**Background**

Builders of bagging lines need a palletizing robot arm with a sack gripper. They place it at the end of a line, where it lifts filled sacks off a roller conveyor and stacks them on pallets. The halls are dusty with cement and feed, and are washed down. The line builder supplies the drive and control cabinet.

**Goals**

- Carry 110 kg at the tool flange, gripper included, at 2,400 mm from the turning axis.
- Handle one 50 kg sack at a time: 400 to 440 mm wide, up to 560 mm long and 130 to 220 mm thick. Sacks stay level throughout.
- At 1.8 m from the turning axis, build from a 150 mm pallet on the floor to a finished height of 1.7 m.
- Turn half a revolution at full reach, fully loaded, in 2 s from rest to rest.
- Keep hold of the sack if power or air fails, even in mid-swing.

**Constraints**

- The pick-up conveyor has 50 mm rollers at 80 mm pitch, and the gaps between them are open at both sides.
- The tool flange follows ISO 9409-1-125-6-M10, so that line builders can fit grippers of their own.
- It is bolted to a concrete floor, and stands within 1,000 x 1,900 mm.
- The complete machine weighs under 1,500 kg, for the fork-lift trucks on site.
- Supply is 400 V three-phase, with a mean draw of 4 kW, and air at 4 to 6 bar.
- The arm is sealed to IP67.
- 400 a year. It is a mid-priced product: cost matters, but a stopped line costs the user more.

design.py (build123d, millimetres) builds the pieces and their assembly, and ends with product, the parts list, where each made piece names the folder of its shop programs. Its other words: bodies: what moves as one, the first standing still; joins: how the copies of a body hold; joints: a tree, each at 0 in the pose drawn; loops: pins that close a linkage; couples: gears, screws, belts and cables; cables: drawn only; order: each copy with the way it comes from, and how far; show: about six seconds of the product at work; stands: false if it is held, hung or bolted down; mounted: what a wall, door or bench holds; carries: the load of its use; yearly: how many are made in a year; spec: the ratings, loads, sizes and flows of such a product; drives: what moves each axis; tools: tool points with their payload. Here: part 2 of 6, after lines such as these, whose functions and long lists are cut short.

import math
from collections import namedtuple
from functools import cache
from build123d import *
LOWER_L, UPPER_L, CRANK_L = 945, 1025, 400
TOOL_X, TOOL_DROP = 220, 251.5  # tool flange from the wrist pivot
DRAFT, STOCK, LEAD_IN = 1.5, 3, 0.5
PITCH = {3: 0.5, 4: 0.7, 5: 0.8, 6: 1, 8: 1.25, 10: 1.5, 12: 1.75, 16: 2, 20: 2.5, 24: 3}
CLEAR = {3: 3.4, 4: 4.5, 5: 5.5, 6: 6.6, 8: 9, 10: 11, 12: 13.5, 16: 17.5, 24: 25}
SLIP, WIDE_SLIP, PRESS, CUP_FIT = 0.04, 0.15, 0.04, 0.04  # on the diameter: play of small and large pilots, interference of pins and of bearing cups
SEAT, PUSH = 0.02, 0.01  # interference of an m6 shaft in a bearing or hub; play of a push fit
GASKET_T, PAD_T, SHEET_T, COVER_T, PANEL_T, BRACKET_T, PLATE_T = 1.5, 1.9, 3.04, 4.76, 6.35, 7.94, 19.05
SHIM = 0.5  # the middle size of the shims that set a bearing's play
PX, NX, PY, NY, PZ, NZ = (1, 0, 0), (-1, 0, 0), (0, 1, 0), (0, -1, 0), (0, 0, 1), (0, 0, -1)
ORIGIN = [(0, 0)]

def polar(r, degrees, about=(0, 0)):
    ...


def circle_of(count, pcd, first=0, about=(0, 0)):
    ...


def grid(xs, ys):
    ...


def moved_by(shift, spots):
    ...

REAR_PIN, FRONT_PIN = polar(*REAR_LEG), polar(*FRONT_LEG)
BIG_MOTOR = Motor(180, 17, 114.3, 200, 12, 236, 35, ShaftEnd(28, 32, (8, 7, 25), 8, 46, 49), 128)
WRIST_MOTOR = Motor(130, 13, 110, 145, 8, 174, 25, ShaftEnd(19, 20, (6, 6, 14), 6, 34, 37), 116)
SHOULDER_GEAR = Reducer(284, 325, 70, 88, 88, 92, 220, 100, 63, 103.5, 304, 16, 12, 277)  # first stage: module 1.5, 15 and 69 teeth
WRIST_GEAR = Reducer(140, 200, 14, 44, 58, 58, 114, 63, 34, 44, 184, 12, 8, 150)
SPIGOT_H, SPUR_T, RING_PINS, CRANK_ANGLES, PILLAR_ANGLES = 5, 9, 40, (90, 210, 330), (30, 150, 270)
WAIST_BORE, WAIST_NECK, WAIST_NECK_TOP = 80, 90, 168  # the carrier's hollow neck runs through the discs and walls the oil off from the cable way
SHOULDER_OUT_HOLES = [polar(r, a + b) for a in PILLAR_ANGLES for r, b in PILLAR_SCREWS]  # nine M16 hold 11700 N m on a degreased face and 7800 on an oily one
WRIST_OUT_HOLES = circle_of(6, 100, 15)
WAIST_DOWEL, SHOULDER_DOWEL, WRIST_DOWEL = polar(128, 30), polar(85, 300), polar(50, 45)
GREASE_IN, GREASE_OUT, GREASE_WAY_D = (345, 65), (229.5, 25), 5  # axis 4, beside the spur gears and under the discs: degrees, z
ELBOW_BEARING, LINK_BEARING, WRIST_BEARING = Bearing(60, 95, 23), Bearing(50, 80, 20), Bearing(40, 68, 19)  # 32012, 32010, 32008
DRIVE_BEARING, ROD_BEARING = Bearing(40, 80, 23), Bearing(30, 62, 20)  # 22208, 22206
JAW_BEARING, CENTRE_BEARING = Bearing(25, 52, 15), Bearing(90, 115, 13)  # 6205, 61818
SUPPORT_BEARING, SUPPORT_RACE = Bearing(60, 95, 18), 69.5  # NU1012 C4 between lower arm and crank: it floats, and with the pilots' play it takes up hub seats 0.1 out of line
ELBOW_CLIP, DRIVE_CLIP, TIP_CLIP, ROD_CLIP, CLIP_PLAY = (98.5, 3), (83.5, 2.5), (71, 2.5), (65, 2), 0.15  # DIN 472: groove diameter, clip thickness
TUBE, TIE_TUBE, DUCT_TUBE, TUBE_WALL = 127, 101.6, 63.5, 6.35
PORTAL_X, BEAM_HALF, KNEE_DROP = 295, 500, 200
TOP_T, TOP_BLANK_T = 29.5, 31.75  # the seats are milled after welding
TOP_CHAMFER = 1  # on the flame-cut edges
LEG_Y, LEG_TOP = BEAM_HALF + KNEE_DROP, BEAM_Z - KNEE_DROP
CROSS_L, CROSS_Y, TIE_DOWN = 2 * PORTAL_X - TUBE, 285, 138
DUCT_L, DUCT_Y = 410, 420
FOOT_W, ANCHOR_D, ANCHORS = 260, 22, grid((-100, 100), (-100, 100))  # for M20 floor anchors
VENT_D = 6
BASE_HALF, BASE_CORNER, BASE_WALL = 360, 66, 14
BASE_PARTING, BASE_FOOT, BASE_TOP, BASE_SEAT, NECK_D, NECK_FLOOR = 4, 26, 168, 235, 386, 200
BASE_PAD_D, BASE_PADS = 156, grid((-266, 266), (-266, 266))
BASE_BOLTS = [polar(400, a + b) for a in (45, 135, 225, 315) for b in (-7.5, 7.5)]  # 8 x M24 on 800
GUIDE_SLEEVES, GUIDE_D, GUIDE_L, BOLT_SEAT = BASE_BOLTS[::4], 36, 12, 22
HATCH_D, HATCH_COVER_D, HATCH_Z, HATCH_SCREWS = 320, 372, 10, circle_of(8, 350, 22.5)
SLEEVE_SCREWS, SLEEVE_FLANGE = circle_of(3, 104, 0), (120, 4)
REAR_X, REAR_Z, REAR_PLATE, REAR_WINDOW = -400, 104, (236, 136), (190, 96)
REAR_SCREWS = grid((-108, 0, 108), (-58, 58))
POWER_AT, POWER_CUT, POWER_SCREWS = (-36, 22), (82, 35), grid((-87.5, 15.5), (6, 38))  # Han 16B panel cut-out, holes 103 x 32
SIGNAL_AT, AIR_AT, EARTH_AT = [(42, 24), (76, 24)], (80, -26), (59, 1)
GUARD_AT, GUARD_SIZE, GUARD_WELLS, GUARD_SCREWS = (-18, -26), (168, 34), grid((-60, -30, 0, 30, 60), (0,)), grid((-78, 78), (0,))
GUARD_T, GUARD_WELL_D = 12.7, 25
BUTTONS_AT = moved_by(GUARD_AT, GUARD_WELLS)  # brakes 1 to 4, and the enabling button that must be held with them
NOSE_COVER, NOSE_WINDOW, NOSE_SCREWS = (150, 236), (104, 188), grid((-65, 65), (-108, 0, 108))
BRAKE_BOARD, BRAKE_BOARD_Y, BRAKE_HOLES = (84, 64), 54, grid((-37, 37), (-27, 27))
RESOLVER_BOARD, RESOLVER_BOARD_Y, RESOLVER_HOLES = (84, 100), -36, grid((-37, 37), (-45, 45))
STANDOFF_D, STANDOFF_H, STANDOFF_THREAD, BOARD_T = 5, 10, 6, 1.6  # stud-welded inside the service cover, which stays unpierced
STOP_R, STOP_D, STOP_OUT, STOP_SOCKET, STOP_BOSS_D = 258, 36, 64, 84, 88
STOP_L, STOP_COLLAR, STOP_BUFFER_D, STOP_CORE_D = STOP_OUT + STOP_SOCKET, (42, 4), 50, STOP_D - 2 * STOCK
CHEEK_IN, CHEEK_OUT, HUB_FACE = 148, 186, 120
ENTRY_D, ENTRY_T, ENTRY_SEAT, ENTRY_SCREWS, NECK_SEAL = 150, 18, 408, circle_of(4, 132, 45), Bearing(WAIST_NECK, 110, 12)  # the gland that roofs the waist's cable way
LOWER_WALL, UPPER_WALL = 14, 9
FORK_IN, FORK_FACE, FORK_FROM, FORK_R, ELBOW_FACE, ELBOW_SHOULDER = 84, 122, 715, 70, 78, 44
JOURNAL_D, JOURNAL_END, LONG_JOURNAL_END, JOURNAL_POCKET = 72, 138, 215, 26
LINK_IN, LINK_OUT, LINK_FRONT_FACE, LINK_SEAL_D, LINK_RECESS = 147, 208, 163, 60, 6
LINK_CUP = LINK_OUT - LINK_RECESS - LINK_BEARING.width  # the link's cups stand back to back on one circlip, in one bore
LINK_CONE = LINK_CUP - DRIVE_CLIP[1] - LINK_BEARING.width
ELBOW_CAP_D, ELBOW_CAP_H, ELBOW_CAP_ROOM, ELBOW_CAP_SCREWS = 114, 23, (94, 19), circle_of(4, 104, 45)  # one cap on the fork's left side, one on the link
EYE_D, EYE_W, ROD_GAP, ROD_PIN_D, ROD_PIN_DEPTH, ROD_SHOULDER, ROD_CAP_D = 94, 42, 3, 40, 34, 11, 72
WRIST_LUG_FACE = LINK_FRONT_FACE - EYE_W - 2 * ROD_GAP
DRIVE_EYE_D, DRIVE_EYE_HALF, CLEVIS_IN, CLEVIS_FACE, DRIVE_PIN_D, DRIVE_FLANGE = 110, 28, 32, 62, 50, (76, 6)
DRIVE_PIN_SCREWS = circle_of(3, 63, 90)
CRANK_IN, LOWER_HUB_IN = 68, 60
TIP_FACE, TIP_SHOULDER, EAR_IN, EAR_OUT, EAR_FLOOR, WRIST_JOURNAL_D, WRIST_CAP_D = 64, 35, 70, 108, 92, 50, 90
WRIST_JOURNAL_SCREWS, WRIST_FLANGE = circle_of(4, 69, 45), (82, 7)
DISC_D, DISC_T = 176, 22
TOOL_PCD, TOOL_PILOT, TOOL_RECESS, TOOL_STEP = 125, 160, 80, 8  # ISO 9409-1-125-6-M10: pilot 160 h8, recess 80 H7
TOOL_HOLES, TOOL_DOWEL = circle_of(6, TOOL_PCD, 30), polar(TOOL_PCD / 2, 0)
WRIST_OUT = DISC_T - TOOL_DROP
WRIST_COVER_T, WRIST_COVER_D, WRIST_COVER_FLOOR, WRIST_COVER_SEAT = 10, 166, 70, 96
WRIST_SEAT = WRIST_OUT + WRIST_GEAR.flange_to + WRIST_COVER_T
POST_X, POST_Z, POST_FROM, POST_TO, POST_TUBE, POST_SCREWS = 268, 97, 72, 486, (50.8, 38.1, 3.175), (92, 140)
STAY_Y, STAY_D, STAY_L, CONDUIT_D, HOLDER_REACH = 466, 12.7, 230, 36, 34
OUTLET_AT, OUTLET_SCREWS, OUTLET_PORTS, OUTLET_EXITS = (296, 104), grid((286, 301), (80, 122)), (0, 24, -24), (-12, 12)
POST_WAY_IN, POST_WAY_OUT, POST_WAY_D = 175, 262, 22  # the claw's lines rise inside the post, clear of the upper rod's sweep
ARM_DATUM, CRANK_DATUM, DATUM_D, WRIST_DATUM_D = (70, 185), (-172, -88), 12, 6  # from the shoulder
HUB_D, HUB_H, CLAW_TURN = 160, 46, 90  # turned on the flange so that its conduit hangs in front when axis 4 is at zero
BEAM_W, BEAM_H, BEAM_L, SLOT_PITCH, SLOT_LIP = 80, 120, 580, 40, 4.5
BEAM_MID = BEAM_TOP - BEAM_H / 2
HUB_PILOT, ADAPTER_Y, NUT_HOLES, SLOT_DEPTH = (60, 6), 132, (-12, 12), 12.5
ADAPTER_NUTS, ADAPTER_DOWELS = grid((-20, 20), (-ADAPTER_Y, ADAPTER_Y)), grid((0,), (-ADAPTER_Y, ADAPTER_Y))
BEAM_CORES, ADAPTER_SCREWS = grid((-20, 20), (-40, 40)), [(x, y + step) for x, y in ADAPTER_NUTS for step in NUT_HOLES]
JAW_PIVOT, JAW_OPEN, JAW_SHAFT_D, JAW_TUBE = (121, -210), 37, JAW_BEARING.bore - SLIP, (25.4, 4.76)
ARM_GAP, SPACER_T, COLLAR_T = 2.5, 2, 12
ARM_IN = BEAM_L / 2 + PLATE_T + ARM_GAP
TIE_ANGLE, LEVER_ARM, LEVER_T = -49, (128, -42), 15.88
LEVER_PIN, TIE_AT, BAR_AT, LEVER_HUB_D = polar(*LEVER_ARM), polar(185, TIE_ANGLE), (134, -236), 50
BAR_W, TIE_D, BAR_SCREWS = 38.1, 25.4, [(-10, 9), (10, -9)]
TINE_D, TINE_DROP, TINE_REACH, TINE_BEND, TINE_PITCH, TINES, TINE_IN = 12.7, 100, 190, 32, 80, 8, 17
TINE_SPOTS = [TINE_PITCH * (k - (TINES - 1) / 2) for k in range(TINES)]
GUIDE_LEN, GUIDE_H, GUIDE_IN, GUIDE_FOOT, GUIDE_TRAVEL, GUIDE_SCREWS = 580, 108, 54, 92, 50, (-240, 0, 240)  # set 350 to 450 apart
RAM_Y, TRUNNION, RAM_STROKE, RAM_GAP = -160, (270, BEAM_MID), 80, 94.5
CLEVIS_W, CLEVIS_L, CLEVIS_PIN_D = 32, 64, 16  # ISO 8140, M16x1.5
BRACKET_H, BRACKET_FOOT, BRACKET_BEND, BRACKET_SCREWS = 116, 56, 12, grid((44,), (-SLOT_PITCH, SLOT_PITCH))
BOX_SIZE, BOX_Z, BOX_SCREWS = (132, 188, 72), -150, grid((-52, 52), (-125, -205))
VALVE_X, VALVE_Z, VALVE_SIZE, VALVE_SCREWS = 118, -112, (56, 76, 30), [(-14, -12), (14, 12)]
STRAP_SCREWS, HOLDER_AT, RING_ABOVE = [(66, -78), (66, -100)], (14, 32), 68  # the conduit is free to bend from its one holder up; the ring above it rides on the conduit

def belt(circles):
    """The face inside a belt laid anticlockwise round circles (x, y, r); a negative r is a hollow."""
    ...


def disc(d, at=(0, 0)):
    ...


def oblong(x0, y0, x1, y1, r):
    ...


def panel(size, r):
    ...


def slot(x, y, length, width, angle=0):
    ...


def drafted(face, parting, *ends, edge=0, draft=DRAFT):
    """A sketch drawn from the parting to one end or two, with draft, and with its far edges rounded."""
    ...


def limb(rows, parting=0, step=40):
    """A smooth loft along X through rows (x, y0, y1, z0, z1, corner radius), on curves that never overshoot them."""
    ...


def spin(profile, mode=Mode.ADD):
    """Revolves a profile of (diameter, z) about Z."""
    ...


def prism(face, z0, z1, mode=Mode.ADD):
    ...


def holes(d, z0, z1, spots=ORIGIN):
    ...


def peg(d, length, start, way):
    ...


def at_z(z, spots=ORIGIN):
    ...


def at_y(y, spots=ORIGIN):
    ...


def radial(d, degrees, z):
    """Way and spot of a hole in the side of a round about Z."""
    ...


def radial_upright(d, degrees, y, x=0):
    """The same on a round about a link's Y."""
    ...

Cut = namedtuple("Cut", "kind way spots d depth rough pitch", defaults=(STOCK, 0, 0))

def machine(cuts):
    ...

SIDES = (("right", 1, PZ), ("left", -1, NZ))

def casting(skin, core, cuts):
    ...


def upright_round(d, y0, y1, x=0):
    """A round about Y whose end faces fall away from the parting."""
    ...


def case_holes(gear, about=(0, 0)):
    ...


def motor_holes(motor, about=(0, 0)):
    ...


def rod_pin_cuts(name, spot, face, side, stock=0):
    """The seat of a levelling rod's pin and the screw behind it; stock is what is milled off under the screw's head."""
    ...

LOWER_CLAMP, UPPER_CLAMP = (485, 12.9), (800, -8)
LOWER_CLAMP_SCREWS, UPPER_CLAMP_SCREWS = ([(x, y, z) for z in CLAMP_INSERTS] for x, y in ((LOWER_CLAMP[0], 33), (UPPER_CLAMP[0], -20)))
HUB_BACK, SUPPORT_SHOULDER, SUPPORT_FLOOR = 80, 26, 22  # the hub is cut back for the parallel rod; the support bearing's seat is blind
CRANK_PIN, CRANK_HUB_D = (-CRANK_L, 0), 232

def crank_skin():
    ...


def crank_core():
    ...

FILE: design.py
def clevis_cuts(stock):
    """The seats of a parallel rod pin in the crank or in the arm's tail."""
    return {
        **{f"{name} pin face": Cut("face", way, at_z(side * CLEVIS_FACE, [CRANK_PIN]), DRIVE_FLANGE[0] + 2, stock, 40) for name, side, way in SIDES},
        "pin seat": Cut("bore", PZ, at_z(CLEVIS_FACE, [CRANK_PIN]), DRIVE_PIN_D, CLEVIS_FACE - CLEVIS_IN + 1, 40),
        "sleeve seat": Cut("bore", NZ, at_z(-CLEVIS_FACE, [CRANK_PIN]), DRIVE_PIN_D, CLEVIS_FACE - CLEVIS_IN + 1, 40),
        "pin screws": Cut("tap", PZ, at_z(CLEVIS_FACE, [(x - CRANK_L, y) for x, y in DRIVE_PIN_SCREWS]), 6, 13),
    }


STUB_DEPTH = 30
CRANK_CUTS = {
    "reducer face": Cut("face", PZ, at_z(HUB_FACE), CRANK_HUB_D + 2),
    "reducer pilot": Cut("bore", PZ, at_z(HUB_FACE), SHOULDER_GEAR.spigot, SPIGOT_H + 1),
    "reducer screws": Cut("tap", PZ, at_z(HUB_FACE, SHOULDER_OUT_HOLES), 16, 32),
    "reducer dowel": Cut("ream", PZ, at_z(HUB_FACE, [SHOULDER_DOWEL]), 16, 18),
    "hub face": Cut("face", NZ, at_z(CRANK_IN), CRANK_HUB_D + 4),
    "stub seat": Cut("bore", NZ, at_z(CRANK_IN), JOURNAL_D, STUB_DEPTH),
    "datum": Cut("ream", NZ, at_z(-CRANK_IN, [CRANK_DATUM]), DATUM_D, 16),
    **clevis_cuts(CRANK_IN - CLEVIS_FACE),
}


def make_crank():
    return casting(crank_skin(), crank_core(), CRANK_CUTS)


# x, underside, top, half width
UPPER_ROWS = [(-392, -16, 52, 58), (-330, 0, 58, 60), (-255, -2, 70, 63), (-190, -4, 124, 67), (-110, -6, 154, 72), (20, -5, 168, 74), (150, 18, 166, 74),
              (240, 32, 162, 74), (400, 22, 152, 72), (660, -6, 115, 66), (830, -26, 83, 62), (980, -46, 58, 59), (UPPER_L, -50, 52, 58)]
UPPER_WINDOWS = [(-268, 35, 74, 24, 3), (98, 103, 192, 48, -2), (621, 58, 126, 50, -6), (871, 24, 118, 44, -9)]
UPPER_PADS = [(77, grid((249,), (82, 121)), grid((290,), (80, 119)) + grid((-64, -14), (85,))), (67, grid((721,), (29, 68)), grid((762,), (24, 63)))]  # face, both sides, left only
UPPER_RIBS, BELLY_SCREW = [((160, 55, 96, 12, -2), 77), ((-160, 37, 92, 27, 0), 74)], [(217, 26, 32)]  # outline and crest of each rib
ELBOW_RELIEF, TIP_RELIEF = (100, 32), (73, 24)  # each pair of bearing seats is bored in one pass, over a cored relief (diameter, half length); the cups stand on circlips


@cache
def upper_arm_skin():
    with BuildPart() as skin:
        add(limb([(x, y0, y1, -half, half, 16) for x, y0, y1, half in UPPER_ROWS]))
        add(drafted(disc(138), 0, -ELBOW_FACE - STOCK, ELBOW_FACE + STOCK))
        add(drafted(disc(122, CRANK_PIN), 0, -CLEVIS_FACE - 2, CLEVIS_FACE + 2, edge=3))
        add(drafted(disc(120, (UPPER_L, 0)), 0, -TIP_FACE - STOCK, TIP_FACE + STOCK))
        add([drafted(slot(*outline), side * (crest - 12), side * crest, edge=2, draft=5) for outline, crest in UPPER_RIBS for _, side, _ in SIDES])
        add(drafted(oblong(203, 23, 231, 38, 3), 0, -48, 48))  # pad for a hose bracket
        for face, both, left in UPPER_PADS:
            add([drafted(disc(26, spot), side * (face - 9), side * (face + 2), draft=10) for side, spots in ((1, both), (-1, both + left)) for spot in spots])
    return skin.part


@cache
def upper_arm_core():
    rows = [(-306, 4, 58, 61), *UPPER_ROWS[2:-2], (950, -42, 63, 60)]
    with BuildPart() as core:
        add(limb([(x, y0 + UPPER_WALL, y1 - UPPER_WALL - 2 * (x < -150), UPPER_WALL - half, half - UPPER_WALL, 8) for x, y0, y1, half in rows]))
        holes(126, -ELBOW_FACE, ELBOW_FACE)
        prism(oblong(UPPER_CLAMP[0] - 16, -30, UPPER_CLAMP[0] + 16, UPPER_CLAMP[1], 3), -60, 60, Mode.SUBTRACT)  # pad for the harness clamp
        add([drafted(slot(*window), 0, -100, 100, draft=1) for window in UPPER_WINDOWS])
        add(drafted(oblong(84, -40, 200, 60, 14), 0, -34, 34, edge=10))  # harness entry
        add(drafted(oblong(846, -85, 940, -12, 14), 0, -32, 32, edge=10))  # harness exit
        add(drafted(belt([(-481, -81, 14), (-285, -81, 14), (-285, -20.5, 14), (-310, 15.5, -10), (-334, 81, 14), (-481, 81, 14)]), 0, -CLEVIS_IN, CLEVIS_IN, edge=6))  # cut back for the folded rod
        add(drafted(disc(DRIVE_PIN_D - 5, CRANK_PIN), 0, -CLEVIS_FACE - 22, CLEVIS_FACE + 22, draft=1))
        add(drafted(disc(84), 0, -ELBOW_FACE - 25, ELBOW_FACE + 25, draft=1))
        add(drafted(disc(59, (UPPER_L, 0)), 0, -TIP_FACE - 25, TIP_FACE + 25, draft=1))
        add([drafted(disc(d, (x, 0)), 0, -half, half, edge=2, draft=1) for x, (d, half) in ((0, ELBOW_RELIEF), (UPPER_L, TIP_RELIEF))])
    return core.part


def clip_groove(way, spots, bearing, clip):
    """For the circlip behind a bearing's cup; spots lie on the cup's back."""
    return Cut("groove", way, [(x, y, z + way[2] * CLIP_PLAY) for x, y, z in spots], clip[0], clip[1] + CLIP_PLAY, bearing.outside - CUP_FIT)


UPPER_ARM_CUTS = {
    **clevis_cuts(STOCK),
    "harness screw seats": Cut("face", NY, UPPER_CLAMP_SCREWS, 24, 4),
    "harness screws": Cut("drill", NY, UPPER_CLAMP_SCREWS, CLEAR[6], 13),
    "blanking screw seat": Cut("face", NY, BELLY_SCREW, 24, 4),
    "blanking screw": Cut("tap", NY, BELLY_SCREW, 8, 18),
}
for name, side, way in SIDES:
    UPPER_ARM_CUTS |= {
        f"{name} elbow face": Cut("face", way, at_z(side * ELBOW_FACE), 140, rough=78),
        f"{name} elbow bearing seat": Cut("bore", way, at_z(side * ELBOW_FACE), ELBOW_BEARING.outside - CUP_FIT, ELBOW_FACE - ELBOW_RELIEF[1] + 1, 78),
        f"{name} elbow circlip groove": clip_groove(way, at_z(side * ELBOW_SHOULDER), ELBOW_BEARING, ELBOW_CLIP),
        f"{name} tip face": Cut("face", way, [(UPPER_L, 0, side * TIP_FACE)], 122, rough=54),
        f"{name} wrist bearing seat": Cut("bore", way, [(UPPER_L, 0, side * TIP_FACE)], WRIST_BEARING.outside - CUP_FIT, TIP_FACE - TIP_RELIEF[1] + 1, 54),
        f"{name} wrist circlip groove": clip_groove(way, [(UPPER_L, 0, side * TIP_SHOULDER)], WRIST_BEARING, TIP_CLIP),
    }
    for row, (face, both, left) in zip(("rear", "front"), UPPER_PADS):
        pads = at_z(side * face, both + left * (side < 0))
        UPPER_ARM_CUTS |= {f"{name} {row} pads": Cut("face", way, pads, 28), f"{name} {row} equipment holes": Cut("tap", way, pads, 8, 16)}


def make_upper_arm():
    return casting(upper_arm_skin(), upper_arm_core(), UPPER_ARM_CUTS)


# x, middle, half height, half width
PARALLEL_ROWS = [(30, 0, 36, 24), (90, 0, 25, 23), (170, 0, 22, 22), (470, 0, 22, 24), (775, 0, 24, 22), (855, 0, 27, 23), (915, 0, 36, 24)]
LOWER_ROD_ROWS = [(25, 8, 27, 18), (70, 26, 25, 17), (170, 60, 20, 16), (260, 63, 19, 16), (680, 61, 19, 16), (770, 55, 20, 16), (875, 22, 25, 17), (920, 7, 27, 18)]
UPPER_ROD_ROWS = [(25, 0, 31, 18), (75, 0, 21, 16), (150, 0, 17, 15), (512, 0, 18, 16), (875, 0, 17, 15), (950, 0, 21, 16), (1000, 0, 31, 18)]
PARALLEL_RIB = 27  # crest of the rib along each side


def rod_skin(rows, length, eye_d, eye_half, ribs):
    with BuildPart() as skin:
        add(limb([(x, mid - high, mid + high, -wide, wide, 10) for x, mid, high, wide in rows], step=30))
        add([drafted(disc(eye_d, (x, 0)), 0, -eye_half - STOCK, eye_half + STOCK) for x in (0, length)])
        add(ribs)
    return skin.part


def rod_necks(length, rise):
    """The thicker stretch between each eye and the shank."""
    outlines = [belt([(x, 0, EYE_D / 2 - 3), (x + way * 56, rise - 24, 5), (x + way * 56, rise + 24, 5)][::way]) for x, way in ((0, 1), (length, -1))]
    return [drafted(outline, 0, 1 - EYE_W / 2, EYE_W / 2 - 1, edge=3) for outline in outlines]


def rod_core(length, d):
    return Compound([drafted(disc(d, (x, 0)), 0, -50, 50, draft=1) for x in (0, length)])


def parallel_rod_skin():
    return rod_skin(PARALLEL_ROWS, LOWER_L, DRIVE_EYE_D, DRIVE_EYE_HALF, drafted(slot(LOWER_L / 2, 0, LOWER_L - 130, 22), 0, -PARALLEL_RIB, PARALLEL_RIB, edge=3, draft=5))


def lower_rod_skin():
    return rod_skin(LOWER_ROD_ROWS, LOWER_L, EYE_D, EYE_W / 2, rod_necks(LOWER_L, 19))


def upper_rod_skin():
    return rod_skin(UPPER_ROD_ROWS, UPPER_L, EYE_D, EYE_W / 2, rod_necks(UPPER_L, 0))


DRIVE_CORE_D, ROD_CORE_D, ROD_SEAL_D, ROD_SEAL_SEAT = 74, 46, 52, 6.5
PARALLEL_EYES = grid((0, LOWER_L), (0,))
PARALLEL_ROD_CUTS = {
    **{f"{name} faces": Cut("face", way, at_z(side * DRIVE_EYE_HALF, PARALLEL_EYES), DRIVE_EYE_D + 4, rough=70) for name, side, way in SIDES},
    "bearing seats": Cut("bore", PZ, at_z(DRIVE_EYE_HALF, PARALLEL_EYES), DRIVE_BEARING.outside, 2 * DRIVE_EYE_HALF + 1, 70),
    "near circlip grooves": Cut("groove", PZ, at_z(DRIVE_BEARING.width / 2 + 2.65, PARALLEL_EYES), DRIVE_CLIP[0], 2.65, DRIVE_BEARING.outside),
    "far circlip grooves": Cut("groove", PZ, at_z(-DRIVE_BEARING.width / 2, PARALLEL_EYES), DRIVE_CLIP[0], 2.65, DRIVE_BEARING.outside),
}


def levelling_rod_cuts(length, first_side):
    """Each eye opens toward its cap; first_side says which way the first one does."""
    cuts = {f"{name} faces": Cut("face", way, at_z(side * EYE_W / 2, grid((0, length), (0,))), EYE_D + 4, rough=42) for name, side, way in SIDES}
    for name, x, side in (("first", 0, first_side), ("second", length, 1)):
        level = lambda z: [(x, 0, side * (z - ROD_GAP - EYE_W / 2))]
        top, way = ROD_GAP + EYE_W, (0, 0, side)
        cuts |= {
            f"{name} cap seat": Cut("bore", way, level(top), ROD_CAP_D, 6, 42),
            f"{name} bearing seat": Cut("bore", way, level(top - 6), ROD_BEARING.outside, top - 6 - ROD_SHOULDER, 42),
            f"{name} seal seat": Cut("bore", way, level(ROD_SHOULDER), ROD_SEAL_D, ROD_SEAL_SEAT, 42),
            f"{name} circlip groove": Cut("groove", way, level(ROD_SHOULDER + ROD_BEARING.width + 2.15), ROD_CLIP[0], 2.15, ROD_BEARING.outside),
        }
    return cuts


LOWER_ROD_CUTS, UPPER_ROD_CUTS = levelling_rod_cuts(LOWER_L, 1), levelling_rod_cuts(UPPER_L, -1)


def make_parallel_rod():
    return casting(parallel_rod_skin(), rod_core(LOWER_L, DRIVE_CORE_D), PARALLEL_ROD_CUTS)


def make_lower_rod():
    return casting(lower_rod_skin(), rod_core(LOWER_L, ROD_CORE_D), LOWER_ROD_CUTS)


def make_upper_rod():
    return casting(upper_rod_skin(), rod_core(UPPER_L, ROD_CORE_D), UPPER_ROD_CUTS)


LINK_PARTING = 185


@cache
def elbow_link_skin():
    with BuildPart() as skin:
        add(drafted(belt([(0, 10, 44), (*FRONT_PIN, 25), (*REAR_PIN, 25)]), LINK_PARTING, LINK_FRONT_FACE + 4, LINK_OUT - 4, edge=7))
        add(drafted(disc(128), LINK_PARTING, LINK_IN - STOCK, LINK_OUT + STOCK))
        add(drafted(disc(84, REAR_PIN), LINK_PARTING, LINK_FRONT_FACE - 1, LINK_OUT + STOCK))
        add(drafted(disc(78, FRONT_PIN), LINK_PARTING, LINK_FRONT_FACE - STOCK, LINK_OUT - 1, edge=2))
        add(drafted(disc(38, FRONT_PIN), LINK_OUT - 3, LINK_OUT + STOCK, edge=2, draft=10))
        add(drafted(oblong(-70, 184, -40, 201, 4), LINK_PARTING, LINK_PARTING - 11, LINK_PARTING + 11, edge=2))  # pad on the top bar
    return skin.part


@cache
def elbow_link_core():
    with BuildPart() as core:
        add(drafted(belt([(-52, 84, 16), (48, 90, 16), (146, 158, 11), (-166, 134, 11)]), LINK_PARTING, LINK_IN - 10, LINK_OUT + 20, draft=3))  # window
        add(drafted(disc(70), LINK_PARTING, LINK_IN - 25, LINK_OUT + 25, draft=1))
    return core.part


ELBOW_LINK_CUTS = {
    "inner hub face": Cut("face", NZ, at_z(LINK_IN), 132, rough=66),
    "inner bearing seat": Cut("bore", NZ, at_z(LINK_IN), LINK_BEARING.outside - CUP_FIT, LINK_CUP - LINK_IN - 5, 66),
    "front face": Cut("face", NZ, at_z(LINK_FRONT_FACE, [FRONT_PIN]), 82),
    **rod_pin_cuts("front", FRONT_PIN, LINK_FRONT_FACE, -1, 4),
    "outer hub face": Cut("face", PZ, at_z(LINK_OUT), 132, rough=66),
    "outer bearing seat": Cut("bore", PZ, at_z(LINK_OUT), LINK_BEARING.outside - CUP_FIT, LINK_OUT - LINK_CUP + 6, 66),
    "circlip groove": clip_groove(PZ, at_z(LINK_CUP), LINK_BEARING, DRIVE_CLIP),
    "cap screws": Cut("tap", PZ, at_z(LINK_OUT, ELBOW_CAP_SCREWS), 4, 12),
    "rear face": Cut("face", PZ, at_z(LINK_OUT, [REAR_PIN]), 88),
    **rod_pin_cuts("rear", REAR_PIN, LINK_OUT, 1, 2),
}


def make_elbow_link():
    return casting(elbow_link_skin(), elbow_link_core(), ELBOW_LINK_CUTS)


WRIST_RING_D, WRIST_DECK, WRIST_DATUM = 216, -149, 180 / WRIST_GEAR.screws
TOWER_BOSSES, TOWER_BOSS_FACE = [(220, 108), (188, 84), (220, 60)], EAR_IN - 3
BRIDGE_FRONT, BRIDGE_UNDER, BRIDGE_HOLLOW, BRIDGE_FILLET = 86, -116, 66, 4  # a bridge under the arm's tip ties the ears together


@cache
def wrist_housing_skin():
    ear = belt([(0, 0, 66), (128, -150, 20), (196, -156, 14), (150, -96, -30), (84, -10, 20)])
    tower = belt([(70, -20, 30), (140, -152, 16), (268, -152, 16), (*FRONT_PIN, 34), (190, 160, 22), (88, 66, -42)])
    pocket = belt([(56, -76, 7), (122, -126, 7), (84, -54, 7)])
    bridge = belt([(12, -75, 7), (58, BRIDGE_UNDER + 10, 10), (BRIDGE_FRONT - 10, BRIDGE_UNDER + 10, 10), (BRIDGE_FRONT - 12, -36, 12), (0, 0, -BRIDGE_HOLLOW)])
    with BuildPart() as skin:
        add(upright_round(WRIST_RING_D, WRIST_SEAT - STOCK, WRIST_DECK - 2, TOOL_X))
        add(drafted(oblong(106, WRIST_SEAT + 3, 200, WRIST_DECK - 3, 6), 0, -EAR_OUT + 14, EAR_OUT - 14, draft=1))  # deck
        add(drafted(ear, EAR_IN, EAR_OUT, edge=8))
        add(drafted(ear, -EAR_IN, -EAR_OUT, edge=8).cut(drafted(pocket, -EAR_OUT - 1, 8 - EAR_OUT, draft=10)))
        add(drafted(bridge, 0, -EAR_IN - 1, EAR_IN + 1, draft=1))
        fillet(skin.edges(Select.NEW), BRIDGE_FILLET)
        add(drafted(tower, EAR_IN, EAR_OUT - 10, edge=6))
        add(drafted(disc(72, FRONT_PIN), EAR_IN - 1, WRIST_LUG_FACE + STOCK))
        add(drafted(oblong(POST_X - 34, POST_FROM, POST_X + STOCK + 1, 158, 6), EAR_IN, WRIST_LUG_FACE - 2, edge=3))  # pad for the hose post
        add([drafted(disc(26, spot), EAR_IN + 1, TOWER_BOSS_FACE, draft=15) for spot in TOWER_BOSSES])
    return skin.part


def wrist_housing_prints():
    return drafted(oblong(-100, -215, 365, 265, 20), 0, -EAR_IN, EAR_IN)


@cache
def wrist_housing_core():
    with BuildPart() as core:
        add(peg(2 * EAR_IN - 4, 60, (TOOL_X, WRIST_SEAT - 15, 0), PY))
        add(drafted(disc(WRIST_JOURNAL_D - 3), 0, -EAR_OUT - 20, EAR_OUT + 20, draft=1))
    return core.part


WRIST_HOUSING_CUTS = {
    "lug face": Cut("face", PZ, at_z(WRIST_LUG_FACE, [FRONT_PIN]), 76),
    **rod_pin_cuts("rod", FRONT_PIN, WRIST_LUG_FACE, 1, 2),
    "drive face": Cut("face", NY, [(TOOL_X, WRIST_SEAT, 0)], WRIST_RING_D + 6, 5, 130),
    "drive seat": Cut("bore", NY, [(TOOL_X, WRIST_SEAT, 0)], WRIST_COVER_D, WRIST_OUT + WRIST_COVER_SEAT + 2 - WRIST_SEAT, 130),
    "drive screws": Cut("tap", NY, at_y(WRIST_SEAT, case_holes(WRIST_GEAR, (TOOL_X, 0))), 8, 17),
    "post face": Cut("flat", PX, [(POST_X, 115, POST_Z - 2)], (100, 76), 4),
    "post screws": Cut("tap", PX, [(POST_X, y, POST_Z) for y in POST_SCREWS], 8, 20),
    "way to the grease inlet": Cut("drill", *radial_upright(WRIST_RING_D, GREASE_IN[0], WRIST_OUT + GREASE_IN[1], TOOL_X), 12, (WRIST_RING_D - WRIST_COVER_D) / 2 + 1),
    "datum": Cut("ream", *radial_upright(WRIST_RING_D, WRIST_DATUM, WRIST_SEAT + 11, TOOL_X), WRIST_DATUM_D, 10),
    "equipment holes": Cut("tap", NZ, at_z(EAR_IN, [(228, 138), (198, 138)]), 6, 12),
    "bracket holes": Cut("tap", NZ, at_z(TOWER_BOSS_FACE, TOWER_BOSSES), 6, 12),
}
for name, side, way in SIDES:
    WRIST_HOUSING_CUTS |= {
        f"{name} cap seat": Cut("bore", way, at_z(side * EAR_OUT), WRIST_CAP_D, EAR_OUT - EAR_FLOOR, 40),
        f"{name} journal seat": Cut("bore", way, at_z(side * EAR_FLOOR), WRIST_JOURNAL_D, EAR_FLOOR - EAR_IN + 1, 40),
        f"{name} journal screws": Cut("tap", way, at_z(side * EAR_FLOOR, WRIST_JOURNAL_SCREWS), 6, 15),
    }


def make_wrist_housing():
    return casting(wrist_housing_skin(), wrist_housing_core(), WRIST_HOUSING_CUTS)


# ================================================================ turned pieces
# outside and inside are steps (diameter, z at which it ends) from start; threads are (diameter, pitch); ground: diameters; leads: (diameter, longer chamfer)
Turned = namedtuple("Turned", "start outside inside threads ground leads", defaults=((), (), (), ()))
# The elbow's journals are pressed into the fork until their noses meet, and the through rod draws them into one shaft with 90 kN.
# The short one's nose is ground to the measured bearings, which sets their preload; the ring nuts' 11 kN can't open the joint.
JOURNAL_STEPS = [(ELBOW_BEARING.bore - 2, ELBOW_SHOULDER), (ELBOW_BEARING.bore + SEAT, ELBOW_SHOULDER + ELBOW_BEARING.width), (JOURNAL_D - SLIP, FORK_IN - 5), (JOURNAL_D + PRESS, FORK_FACE - 6),
                 (67, FORK_FACE - 1), (70, JOURNAL_END)]
SHORT_JOURNAL = Turned(0, JOURNAL_STEPS, [(18, JOURNAL_END - JOURNAL_POCKET), (37, JOURNAL_END)], [(70, 2)], [d for d, _ in JOURNAL_STEPS[1:4]])
LONG_JOURNAL = Turned(0, [*JOURNAL_STEPS, (LINK_SEAL_D, LINK_CONE), (LINK_BEARING.bore + SEAT, LINK_OUT - 11), (47.6, LINK_OUT - 7), (50, LONG_JOURNAL_END)],
                      [(18, LONG_JOURNAL_END - JOURNAL_POCKET), (37, LONG_JOURNAL_END)], [(70, 2), (50, 1.5)], [*SHORT_JOURNAL.ground, LINK_BEARING.bore + SEAT])
ROD_PIN = Turned(-ROD_PIN_DEPTH, [(ROD_PIN_D + PRESS, ROD_SHOULDER), (ROD_BEARING.bore + SEAT, 26.5), (27.6, 30.5), (30, 40)], (), [(30, 1.5)], [ROD_PIN_D + PRESS, ROD_BEARING.bore + SEAT])
DRIVE_PIN = Turned(-CLEVIS_FACE - DRIVE_FLANGE[1], [(DRIVE_FLANGE[0], -CLEVIS_FACE), (DRIVE_PIN_D - SLIP, -DRIVE_BEARING.width / 2), (DRIVE_BEARING.bore + SEAT, 57), (37.6, 61), (40, 74)],
                   [(22, 74)], [(40, 1.5)], [DRIVE_PIN_D - SLIP, DRIVE_BEARING.bore + SEAT])
DRIVE_SLEEVE = Turned(DRIVE_BEARING.width / 2, [(DRIVE_PIN_D - SLIP, CLEVIS_FACE + 1)], [(DRIVE_BEARING.bore + 0.1, CLEVIS_FACE + 1)])
# The load stands still on the wrist's cones, so they are a push fit; a shim under the journal's flange sets them.
WRIST_JOURNAL = Turned(-EAR_FLOOR - SHIM - WRIST_FLANGE[1], [(WRIST_FLANGE[0], -EAR_FLOOR - SHIM), (WRIST_JOURNAL_D - SLIP, -TIP_SHOULDER - WRIST_BEARING.width), (WRIST_BEARING.bore - PUSH, 2 - TIP_SHOULDER)],
                       ground=[WRIST_JOURNAL_D - SLIP, WRIST_BEARING.bore - PUSH], leads=[(WRIST_BEARING.bore - PUSH, 3)])
STUB = Turned(-CRANK_IN - STUB_DEPTH, [(JOURNAL_D + PRESS, -SUPPORT_SHOULDER - SUPPORT_BEARING.width - 3), (67, -SUPPORT_SHOULDER - SUPPORT_BEARING.width), (SUPPORT_BEARING.bore + SEAT, -SUPPORT_SHOULDER)],
              ground=[JOURNAL_D + PRESS, SUPPORT_BEARING.bore + SEAT])
STOP_PIN = Turned(0, [STOP_COLLAR, (STOP_D - SLIP, STOP_L)])
GUIDE_SLEEVE = Turned(0, [(GUIDE_D - SLIP, GUIDE_L)], [(27, GUIDE_L)])
# Acetal rings keep the rods from rolling on their self-aligning bearings by more than 0.5 degrees, so that no seal runs over 0.2 off centre.
THRUST_WASHER = (ROD_PIN_D + 0.2, 70, ROD_GAP - 0.2)  # bore, outside, width; between a levelling rod's eye and its lug
GUIDE_RING = (DRIVE_PIN_D + 0.2, DRIVE_BEARING.outside - 0.06, 4.8)  # behind each seal of the parallel rod
ELBOW_CAP = Turned(0, [(ELBOW_CAP_D, ELBOW_CAP_H)], [ELBOW_CAP_ROOM, (0, ELBOW_CAP_H)])  # z runs out from its gasket

STAY = Turned(-10, [(8, POST_TUBE[2] - 3), (6.2, POST_TUBE[2]), (STAY_D, STAY_L), (6.2, STAY_L + 3), (8, STAY_L + 12)], (), [(8, PITCH[8])])
TOOL_DISC = Turned(-DISC_T, [(DISC_D, -TOOL_STEP), (TOOL_PILOT - SLIP, 0)], [(WRIST_GEAR.spigot, -TOOL_STEP), (TOOL_RECESS, 0)])  # z runs toward the tool
CLAW_HUB = Turned(-HUB_H - HUB_PILOT[1], [(HUB_PILOT[0] - SLIP, -HUB_H), (HUB_D, 0), (TOOL_RECESS - SLIP, TOOL_STEP - 1)], [(44, TOOL_STEP - 1)])
WRIST_COVER = Turned(-WRIST_COVER_SEAT, [(WRIST_COVER_D - WIDE_SLIP, -WRIST_GEAR.flange_to - WRIST_COVER_T), (WRIST_GEAR.flange, -WRIST_GEAR.flange_to)],
                     [(WRIST_MOTOR.pilot, -WRIST_COVER_FLOOR), (120, -WRIST_GEAR.case_top - 1), (WRIST_GEAR.body, -WRIST_GEAR.flange_to)])


def stepped(start, steps, outward, chamfers={}):
    """Points (diameter, z) along steps, with a chamfer on each corner that stands out."""
    sizes = [None, *(d for d, _ in steps), None]
    points = []
    for k, (d, end) in enumerate(steps):
        c = chamfers.get(d, LEAD_IN)
        stands = lambda other: d > 25 * (outward < 0) and (other is None or (d - other) * outward > 2 * c - 0.01)
        points += [(d - 2 * c * outward, start), (d, start + c)] if stands(sizes[k]) else [(d, start)]
        points += [(d, end - c), (d - 2 * c * outward, end)] if stands(sizes[k + 2]) else [(d, end)]
        start = end
    return [p for p, q in zip(points, [None] + points) if q is None or math.dist(p, q) > 1e-6]


def turned_outside(shape):
    return stepped(shape.start, shape.outside, 1, {d: 0.75 * pitch for d, pitch in shape.threads} | dict(shape.leads))


def turned(shape, cuts={}):
    inside = shape.inside or [(0, shape.outside[-1][1])]
    with BuildPart() as piece:
        spin(turned_outside(shape) + stepped(shape.start, inside, -1)[::-1])
        machine(cuts)
    return piece.part


DRIVE_PIN_CUTS = {"screws": Cut("drill", NZ, at_z(DRIVE_PIN.start, DRIVE_PIN_SCREWS), CLEAR[6], 7)}
WRIST_JOURNAL_CUTS = {"screws": Cut("drill", NZ, at_z(WRIST_JOURNAL.start, WRIST_JOURNAL_SCREWS), CLEAR[6], 8),
                      "puller thread": Cut("tap", NZ, at_z(WRIST_JOURNAL.start), 12, 20)}
STOP_PIN_CUTS = {"screw": Cut("tap", PZ, at_z(STOP_L), 10, 24)}
ROD_PIN_CUTS = {"screw": Cut("tap", NZ, at_z(ROD_PIN.start), 10, 23)}
*DISC_SCREWS, DISC_DOWEL = [(x, -y) for x, y in (*WRIST_OUT_HOLES, WRIST_DOWEL)]  # the carrier's holes, seen from the tool
TOOL_DISC_CUTS = {
    "screw seats": Cut("recess", PZ, at_z(0, DISC_SCREWS), 14, 9),
    "carrier screws": Cut("drill", PZ, at_z(-9, DISC_SCREWS), CLEAR[8], 14),
    "tool screws": Cut("tap", PZ, at_z(0, TOOL_HOLES), 10, DISC_T + 4),
    "tool dowel": Cut("ream", PZ, at_z(0, [TOOL_DOWEL]), 10, 12),
    "carrier dowel": Cut("ream", PZ, at_z(0, [DISC_DOWEL]), 8, DISC_T + 2),
    "datum": Cut("ream", *radial(DISC_D, -WRIST_DATUM, -(DISC_T + TOOL_STEP) / 2), WRIST_DATUM_D, 10),
}
CLAW_HUB_CUTS = {"screws": Cut("drill", PZ, at_z(0, TOOL_HOLES), CLEAR[10], HUB_H + 1), "dowel": Cut("ream", PZ, at_z(0, [TOOL_DOWEL]), 10, HUB_H + 2)}
COVER_INLET = radial(WRIST_COVER_D, 180 - GREASE_IN[0], -GREASE_IN[1])
WRIST_COVER_CUTS = {"motor screws": Cut("tap", NZ, at_z(-WRIST_COVER_SEAT, motor_holes(WRIST_MOTOR)), 8, 15),
                    "case screws": Cut("drill", PZ, at_z(-WRIST_GEAR.flange_to, case_holes(WRIST_GEAR)), CLEAR[8], WRIST_COVER_T + 1),
                    "grease plug": Cut("tap", *COVER_INLET, 10, 9, pitch=1),
                    "grease way": Cut("drill", *COVER_INLET, GREASE_WAY_D, 24)}


def make_short_journal():
    return turned(SHORT_JOURNAL)


def make_long_journal():
    return turned(LONG_JOURNAL)


def make_rod_pin():
    return turned(ROD_PIN, ROD_PIN_CUTS)


def make_drive_pin():
    return turned(DRIVE_PIN, DRIVE_PIN_CUTS)


def make_drive_sleeve():
    return turned(DRIVE_SLEEVE)


def make_wrist_journal():
    return turned(WRIST_JOURNAL, WRIST_JOURNAL_CUTS)


def make_stub():
    return turned(STUB)


def make_stop_pin():
    return turned(STOP_PIN, STOP_PIN_CUTS)


def make_guide_sleeve():
    return turned(GUIDE_SLEEVE)


def make_thrust_washer():
    return ring(*THRUST_WASHER)


def make_guide_ring():
    return ring(*GUIDE_RING)


ELBOW_CAP_CUTS = {"screws": Cut("drill", PZ, at_z(ELBOW_CAP_H, ELBOW_CAP_SCREWS), CLEAR[4], ELBOW_CAP_H + 1)}


def make_elbow_cap():
    return turned(ELBOW_CAP, ELBOW_CAP_CUTS)


def make_stay():
    return turned(STAY)


def make_tool_disc():
    return turned(TOOL_DISC, TOOL_DISC_CUTS)


def make_claw_hub():
    return turned(CLAW_HUB, CLAW_HUB_CUTS)


def make_wrist_cover():
    return turned(WRIST_COVER, WRIST_COVER_CUTS)


SLEEVE_Z, SLEEVE_BORE, SLEEVE_DOWN, SLEEVE_DRAFT = BASE_SEAT - SPIGOT_H - 10, 74, 18, 0.55
SLEEVE_TOP = ENTRY_SEAT - 3 - SLEEVE_Z


def sleeve_core():
    return drafted(disc(SLEEVE_BORE), -SLEEVE_DOWN, SLEEVE_TOP, draft=SLEEVE_DRAFT)


def make_cable_sleeve():
    with BuildPart() as sleeve:
        add(drafted(disc(WAIST_BORE - 0.5), 0, -SLEEVE_DOWN, SLEEVE_TOP, draft=SLEEVE_DRAFT))
        add(drafted(disc(SLEEVE_FLANGE[0]), 0, SLEEVE_FLANGE[1]))
        add(sleeve_core(), mode=Mode.SUBTRACT)
        ends = sleeve.edges().group_by(Axis.Z)
        fillet([*ends[0], ends[-1].sort_by(SortBy.RADIUS)[-1]], 1)
        holes(CLEAR[5], 0, SLEEVE_FLANGE[1], SLEEVE_SCREWS)
    return sleeve.part


# ================================================================ sawn pieces: along Z, tubes from 0, bars centred on 0
Sawn = namedtuple("Sawn", "w h wall length mitres", defaults=((0, 0),))
MITRE = 22.5
PORTAL_BEAM = Sawn(TUBE, TUBE, TUBE_WALL, 2 * BEAM_HALF, (-MITRE, MITRE))
PORTAL_KNEE = Sawn(TUBE, TUBE, TUBE_WALL, KNEE_DROP * math.sqrt(2), (-MITRE, MITRE))
PORTAL_LEG = Sawn(TUBE, TUBE, TUBE_WALL, LEG_TOP - PLATE_T, (0, MITRE))
CROSS_BEAM = Sawn(TUBE, TUBE, TUBE_WALL, CROSS_L)
KNEE_TIE = Sawn(TIE_TUBE, TIE_TUBE, TUBE_WALL, CROSS_L)
CABLE_DUCT = Sawn(DUCT_TUBE, DUCT_TUBE, 3.175, DUCT_L)
HOSE_POST = Sawn(*POST_TUBE, POST_TO - POST_FROM)


def vent(tube):
    return {"vent": Cut("drill", PX, [(tube.w / 2, 0, tube.length / 2)], VENT_D, tube.wall + 1)}


HOSE_POST_CUTS = {
    "screws": Cut("drill", NX, [(-HOSE_POST.w / 2, 0, y - POST_FROM) for y in POST_SCREWS], CLEAR[8], 5),
    "key holes": Cut("drill", PX, [(HOSE_POST.w / 2, 0, y - POST_FROM) for y in POST_SCREWS], 16, 5),
    "stay": Cut("drill", PX, [(HOSE_POST.w / 2, 0, STAY_Y - POST_FROM)], 13, 5),
    "stay's thread": Cut("drill", NX, [(-HOSE_POST.w / 2, 0, STAY_Y - POST_FROM)], 8.5, 5),
    "way in": Cut("drill", PX, [(HOSE_POST.w / 2, 0, POST_WAY_IN - POST_FROM)], POST_WAY_D, 5),
    "way out": Cut("drill", NX, [(-HOSE_POST.w / 2, 0, POST_WAY_OUT - POST_FROM)], POST_WAY_D, 5),
    "tie holes": Cut("drill", NY, [(0, -HOSE_POST.h / 2, z) for z in (255, 305, 355)], 9, 5),
    "outlet screws": Cut("tap", NY, [(x - POST_X - HOSE_POST.w / 2, -HOSE_POST.h / 2, y - POST_FROM) for x, y in OUTLET_SCREWS], 3, 5),
}


def box_tube(tube, cuts={}):
    with BuildPart() as piece:
        with BuildSketch(Plane.XY.offset(-tube.w)):
            RectangleRounded(tube.w, tube.h, 2 * tube.wall)
            RectangleRounded(tube.w - 2 * tube.wall, tube.h - 2 * tube.wall, tube.wall, mode=Mode.SUBTRACT)
        extrude(amount=tube.length + 2 * tube.w)
        split(bisect_by=Plane(Rot(0, -tube.mitres[0], 0)), keep=Keep.TOP)
        split(bisect_by=Plane(Pos(0, 0, tube.length) * Rot(0, -tube.mitres[1], 0)), keep=Keep.BOTTOM)
        machine(cuts)
    return piece.part


def make_portal_beam():
    return box_tube(PORTAL_BEAM)


def make_portal_knee():
    return box_tube(PORTAL_KNEE)


def make_portal_leg():
    return box_tube(PORTAL_LEG)


def make_cross_beam():
    return box_tube(CROSS_BEAM, vent(CROSS_BEAM))


def make_knee_tie():
    return box_tube(KNEE_TIE, vent(KNEE_TIE))


def make_cable_duct():
    return box_tube(CABLE_DUCT)


def make_hose_post():
    return box_tube(HOSE_POST, HOSE_POST_CUTS)


def bar(section, half, cuts):
    with BuildPart() as piece:
        extrude(section, amount=half, both=True)
        machine(cuts)
    return piece.part


def end_taps(half, spots, d, depth):
    return {f"{name} end": Cut("tap", way, at_z(side * half, spots), d, depth) for name, side, way in SIDES}


def beam_outline():
    """An 80 x 120 profile with ten slots of size 8."""
    tee = [(-4.1, 0), (-4.1, SLOT_LIP), (-8, SLOT_LIP), (-8, 9.5), (-4.5, SLOT_DEPTH), (4.5, SLOT_DEPTH), (8, 9.5), (8, SLOT_LIP), (4.1, SLOT_LIP), (4.1, 0)]
    points = []
    for turn in range(4):
        long, deep = (BEAM_H, BEAM_W) if turn % 2 else (BEAM_W, BEAM_H)
        slots = [SLOT_PITCH * (k + 0.5) - long / 2 for k in range(long // SLOT_PITCH)]
        side = [(2 - long / 2, 0), *[(at + u, v) for at in slots for u, v in tee], (long / 2 - 2, 0)]
        points += [(q.real, q.imag) for u, v in side for q in [complex(u, v - deep / 2) * 1j ** turn]]
    return points


BEAM_VOID = [(-22, -29), (-9, -29), (-9, -52), (9, -52), (9, -29), (22, -29), (22, 29), (9, 29), (9, 52), (-9, 52), (-9, 29), (-22, 29)]
BEAM_VOIDS = [BEAM_VOID, *[[(u * x, v * y) for x, y in ((25, 11), (37, 11), (37, 29), (25, 29))][::u * v] for u, v in grid((-1, 1), (-1, 1))]]
PIN_WAY, JAW_SHAFT_HALF = (*polar(1, TIE_ANGLE + 90), 0), ARM_IN + PLATE_T + COLLAR_T + 1
CLAW_BEAM_CUTS = {
    "bracket bolts": Cut("drill", PX, [(BEAM_W / 2, y, side * (RAM_GAP / 2 + x) - RAM_Y) for x, y in BRACKET_SCREWS for side in (-1, 1)], 8.5, BEAM_W + 1),
    "dowels": Cut("ream", PY, at_y(BEAM_H / 2, ADAPTER_DOWELS), 8, 10),
    **end_taps(BEAM_L / 2, BEAM_CORES, 8, 24),
}
TIE_ROD_CUTS = end_taps(ARM_IN, ORIGIN, 8, 18)


def cross_pin(d, zs):
    return Cut("drill", PIN_WAY, [(*polar(d / 2, TIE_ANGLE + 90), z) for z in zs], 8, d + 2)


JAW_SHAFT_CUTS = {"cross pins": cross_pin(JAW_SHAFT_D, (-ARM_IN - PLATE_T / 2, ARM_IN + PLATE_T / 2))}
TINE_SCREW_Y = -4
TINE_BAR_CUTS = {
    "tine sockets": Cut("drill", NY, [(0, -BAR_W / 2, z) for z in TINE_SPOTS], 12.8, BAR_W + 1),
    "tine screws": Cut("drill", PX, [(BAR_W / 2, TINE_SCREW_Y, z) for z in TINE_SPOTS], CLEAR[6], BAR_W / 2),
    "guide screws": Cut("tap", PY, [(0, BAR_W / 2, z) for z in GUIDE_SCREWS], 6, 16),
    **end_taps(ARM_IN, BAR_SCREWS, 8, 19),
}


def make_claw_beam():
    return bar(Face(Wire.make_polygon(beam_outline()), [Wire.make_polygon(void) for void in BEAM_VOIDS]), BEAM_L / 2, CLAW_BEAM_CUTS)


def make_jaw_shaft():
    return bar(pierced(disc(JAW_SHAFT_D), (JAW_TUBE[0] - 2 * JAW_TUBE[1], ORIGIN)), JAW_SHAFT_HALF, JAW_SHAFT_CUTS)


def make_tie_rod():
    return bar(disc(TIE_D), ARM_IN, TIE_ROD_CUTS)


def make_tine_bar():
    return bar(panel((BAR_W, BAR_W), 0), ARM_IN, TINE_BAR_CUTS)


TINE_CUTS = {"screw": Cut("tap", PX, [(TINE_D / 2, TINE_SCREW_Y, 0)], 6, TINE_D + 3)}
TINE_CHAMFER = 2


def make_tine():
    with BuildPart() as tine:
        with BuildLine() as path:
            FilletPolyline((0, TINE_IN), (0, -TINE_DROP), (-TINE_REACH, -TINE_DROP), radius=TINE_BEND)
        with BuildSketch(Plane((0, TINE_IN, 0), x_dir=PZ, z_dir=NY)):
            Circle(TINE_D / 2)
        sweep(path=path.line)
        chamfer(tine.faces().filter_by(GeomType.PLANE).edges(), TINE_CHAMFER)
        machine(TINE_CUTS)
    return tine.part


# ================================================================ plates and sheet
def pierced(outline, *openings):
    """A blank: its outline less openings, each (diameter or face, spots)."""
    return Face(outline.outer_wire(), [(shape if isinstance(shape, Face) else disc(shape)).outer_wire().moved(Location(spot)) for shape, spots in openings for spot in spots])


def plate(blank, thickness, cuts={}):
    with BuildPart() as piece:
        extrude(blank, amount=thickness, dir=PZ)
        machine(cuts)
    return piece.part


def top_plate_blank():
    return pierced(panel((2 * BASE_HALF + 16,) * 2, 20), (HATCH_COVER_D + 18, ORIGIN))  # the way to the base's hatch


TOP_PLATE_CUTS = {
    "seats for the foot pads": Cut("face", PZ, at_z(TOP_T, BASE_PADS), BASE_PAD_D + 12, TOP_BLANK_T - TOP_T),
    "sleeve seats": Cut("bore", PZ, at_z(TOP_T, GUIDE_SLEEVES), GUIDE_D, GUIDE_L / 2),
    "base bolts": Cut("tap", PZ, at_z(TOP_BLANK_T, BASE_BOLTS), 24, TOP_BLANK_T + 7),
}


def make_top_plate():
    with BuildPart() as piece:
        extrude(top_plate_blank(), amount=TOP_BLANK_T, dir=PZ)
        chamfer(piece.edges().filter_by(Plane.XY), TOP_CHAMFER)
        machine(TOP_PLATE_CUTS)
    return piece.part


def foot_blank():
    return pierced(panel((FOOT_W, FOOT_W), 15), (ANCHOR_D, ANCHORS + ORIGIN))  # the middle hole vents the leg


def make_foot():
    return plate(foot_blank(), PLATE_T)


def hatch_cover_blank(*more):
    return pierced(disc(HATCH_COVER_D), (CLEAR[6], HATCH_SCREWS), *more)


def hatch_gasket_blank():
    return hatch_cover_blank((HATCH_D + 4, ORIGIN))


def make_hatch_cover():
    return plate(hatch_cover_blank(), SHEET_T)


def make_hatch_gasket():
    return plate(hatch_gasket_blank(), GASKET_T)


def connector_plate_blank():
    return pierced(panel(REAR_PLATE, 8), (CLEAR[6], REAR_SCREWS), (panel(POWER_CUT, 3), [POWER_AT]))


def connector_gasket_blank():
    return pierced(panel(REAR_PLATE, 8), (CLEAR[6], REAR_SCREWS), (panel(REAR_WINDOW, 10), ORIGIN))


CONNECTOR_PLATE_CUTS = {
    "power socket screws": Cut("tap", PZ, at_z(PANEL_T, POWER_SCREWS), 4, 9),
    "guard screws": Cut("tap", PZ, at_z(PANEL_T, moved_by(GUARD_AT, GUARD_SCREWS)), 4, 9),
    "earth screw": Cut("tap", PZ, at_z(PANEL_T, [EARTH_AT]), 6, 9),
    "signal sockets": Cut("tap", PZ, at_z(PANEL_T, SIGNAL_AT), 25, 10, pitch=1.5),
    "buttons and air": Cut("tap", PZ, at_z(PANEL_T, [*BUTTONS_AT, AIR_AT]), 16, 10, pitch=1.5),
}


def make_connector_plate():
    return plate(connector_plate_blank(), PANEL_T, CONNECTOR_PLATE_CUTS)


def make_connector_gasket():
    return plate(connector_gasket_blank(), GASKET_T)


BUTTON_GUARD_CUTS = {"screws": Cut("drill", PZ, at_z(GUARD_T, GUARD_SCREWS), CLEAR[4], GUARD_T + 1), "wells": Cut("drill", PZ, at_z(GUARD_T, GUARD_WELLS), GUARD_WELL_D, GUARD_T + 1)}


def button_guard_blank():
    return panel(GUARD_SIZE, 6)


def make_button_guard():
    return plate(button_guard_blank(), GUARD_T, BUTTON_GUARD_CUTS)  # each button lies 5 deep in a well for one finger


STANDOFFS = [(x, y + BRAKE_BOARD_Y) for x, y in BRAKE_HOLES] + [(x, y + RESOLVER_BOARD_Y) for x, y in RESOLVER_HOLES]


def service_cover_blank():
    return pierced(panel(NOSE_COVER, 8), (CLEAR[6], NOSE_SCREWS))


def service_gasket_blank():
    return pierced(panel(NOSE_COVER, 8), (CLEAR[6], NOSE_SCREWS), (panel(NOSE_WINDOW, 10), ORIGIN))


def make_service_cover():
    return plate(service_cover_blank(), SHEET_T)


def make_service_gasket():
    return plate(service_gasket_blank(), GASKET_T)


def make_brake_board():
    return plate(pierced(panel(BRAKE_BOARD, 0), (3.2, BRAKE_HOLES)), BOARD_T)


def motor_outline(motor):
    return belt([(x, y, 8) for x, y in circle_of(8, (motor.flange - 20) / math.cos(math.pi / 8), 22.5)])


def motor_lid_screws(motor):
    return circle_of(4, motor.flange - 16, 22.5)


def motor_lid_blank(motor, *more):
    return pierced(motor_outline(motor), (CLEAR[5], motor_lid_screws(motor)), *more)


def motor_gasket_blank(motor):
    return motor_lid_blank(motor, (motor.flange - 32, ORIGIN))


def make_motor_lid():
    return plate(motor_lid_blank(BIG_MOTOR), COVER_T)


def make_motor_gasket():
    return plate(motor_gasket_blank(BIG_MOTOR), GASKET_T)


def make_wrist_motor_lid():
    return plate(motor_lid_blank(WRIST_MOTOR), COVER_T)


def make_wrist_motor_gasket():
    return plate(motor_gasket_blank(WRIST_MOTOR), GASKET_T)


def elbow_gasket_blank():
    return pierced(disc(ELBOW_CAP_D), (CLEAR[4], ELBOW_CAP_SCREWS), (ELBOW_CAP_ROOM[0], ORIGIN))


def make_elbow_gasket():
    return plate(elbow_gasket_blank(), GASKET_T)


def adapter_plate_blank():
    return pierced(belt([(x, y, 14) for x, y in ((34, -146), (71, -50), (71, 50), (34, 146), (-34, 146), (-71, 50), (-71, -50), (-34, -146))]), (HUB_PILOT[0] - 4, ORIGIN))


ADAPTER_HOLES, ADAPTER_SINK = circle_of(6, TOOL_PCD, 30 - CLAW_TURN), 12.5
ADAPTER_PLATE_CUTS = {
    "screw seats": Cut("recess", NZ, at_z(0, ADAPTER_HOLES), 22, ADAPTER_SINK),
    "hub seat": Cut("bore", NZ, at_z(0), HUB_PILOT[0], PLATE_T + 0.5, HUB_PILOT[0] - 6),
    "flange screws": Cut("drill", NZ, at_z(ADAPTER_SINK, ADAPTER_HOLES), CLEAR[10], PLATE_T - ADAPTER_SINK + 0.5),
    "hub dowel": Cut("ream", NZ, at_z(0, [polar(TOOL_PCD / 2, -CLAW_TURN)]), 10, PLATE_T + 2),
    "beam dowels": Cut("ream", NZ, at_z(0, ADAPTER_DOWELS), 8, PLATE_T + 2),
    "beam screws": Cut("drill", NZ, at_z(0, ADAPTER_SCREWS), CLEAR[8], PLATE_T + 0.5),
}


def make_adapter_plate():
    return plate(adapter_plate_blank(), PLATE_T, ADAPTER_PLATE_CUTS)


JAW_PIVOTS = grid((-JAW_PIVOT[0], JAW_PIVOT[0]), (JAW_PIVOT[1],))
END_SCREWS = [(x, BEAM_MID + y) for x, y in BEAM_CORES]
VALVES_AT = grid((-VALVE_X, VALVE_X), (VALVE_Z,))


def end_plate_blank():
    return pierced(belt([*[(*pivot, 38) for pivot in JAW_PIVOTS], (140, -72, 14), (-140, -72, 14)]), (44, JAW_PIVOTS))


END_PLATE_CUTS = {
    "bearing seats": Cut("bore", PZ, at_z(PLATE_T, JAW_PIVOTS), JAW_BEARING.outside - CUP_FIT, JAW_BEARING.width, 40),
    "screw seats": Cut("recess", PZ, at_z(PLATE_T, END_SCREWS), 15, 9),
    "beam screws": Cut("drill", PZ, at_z(PLATE_T - 9, END_SCREWS), CLEAR[8], 10.5),
    "box screws": Cut("drill", PZ, at_z(PLATE_T, BOX_SCREWS), CLEAR[5], PLATE_T + 0.5),
    "valve screws": Cut("tap", PZ, at_z(PLATE_T, [(x + u, y + v) for x, y in VALVES_AT for u, v in VALVE_SCREWS]), 5, 12),
    "strap screws": Cut("tap", PZ, at_z(PLATE_T, STRAP_SCREWS), 6, PLATE_T + 2.5),
}


def make_end_plate():
    return plate(end_plate_blank(), PLATE_T, END_PLATE_CUTS)


def jaw_arm_blank():
    return pierced(belt([(0, 0, 34), (92, -184, -24), (*BAR_AT, 28), (*polar(258, TIE_ANGLE), 24)]), (22, ORIGIN))


JAW_ARM_CUTS = {
    "shaft seat": Cut("bore", PZ, at_z(PLATE_T), JAW_BEARING.bore, PLATE_T + 0.5, 21),
    "screws": Cut("drill", PZ, at_z(PLATE_T, [TIE_AT, *[(BAR_AT[0] + x, BAR_AT[1] + y) for x, y in BAR_SCREWS]]), CLEAR[8], PLATE_T + 0.5),
    "cross pin": cross_pin(68, [PLATE_T / 2]),
    "jig holes": Cut("drill", PZ, at_z(PLATE_T, circle_of(2, 64, TIE_ANGLE + 25, TIE_AT)), 6, PLATE_T + 0.5),
}


def make_jaw_arm():
    return plate(jaw_arm_blank(), PLATE_T, JAW_ARM_CUTS)


def jaw_lever_blank():
    """It bridges shaft and tie rod, so the shaft takes no torque from it and has no hole there."""
    return pierced(belt([(0, 0, LEVER_HUB_D / 2), (*TIE_AT, LEVER_HUB_D / 2), (*LEVER_PIN, 20)]), (22, [*ORIGIN, TIE_AT]))


JAW_LEVER_CUTS = {
    "shaft seat": Cut("bore", PZ, at_z(LEVER_T), JAW_BEARING.bore, LEVER_T + 0.5, 21),
    "tie rod seat": Cut("bore", PZ, at_z(LEVER_T, [TIE_AT]), TIE_D + 0.1, LEVER_T + 0.5, 21),
    "bush seat": Cut("ream", PZ, at_z(LEVER_T, [LEVER_PIN]), CLEVIS_PIN_D + 2, LEVER_T + 2),
    "set screw": Cut("tap", *radial(LEVER_HUB_D, TIE_ANGLE - 90, LEVER_T / 2), 6, 16),
}
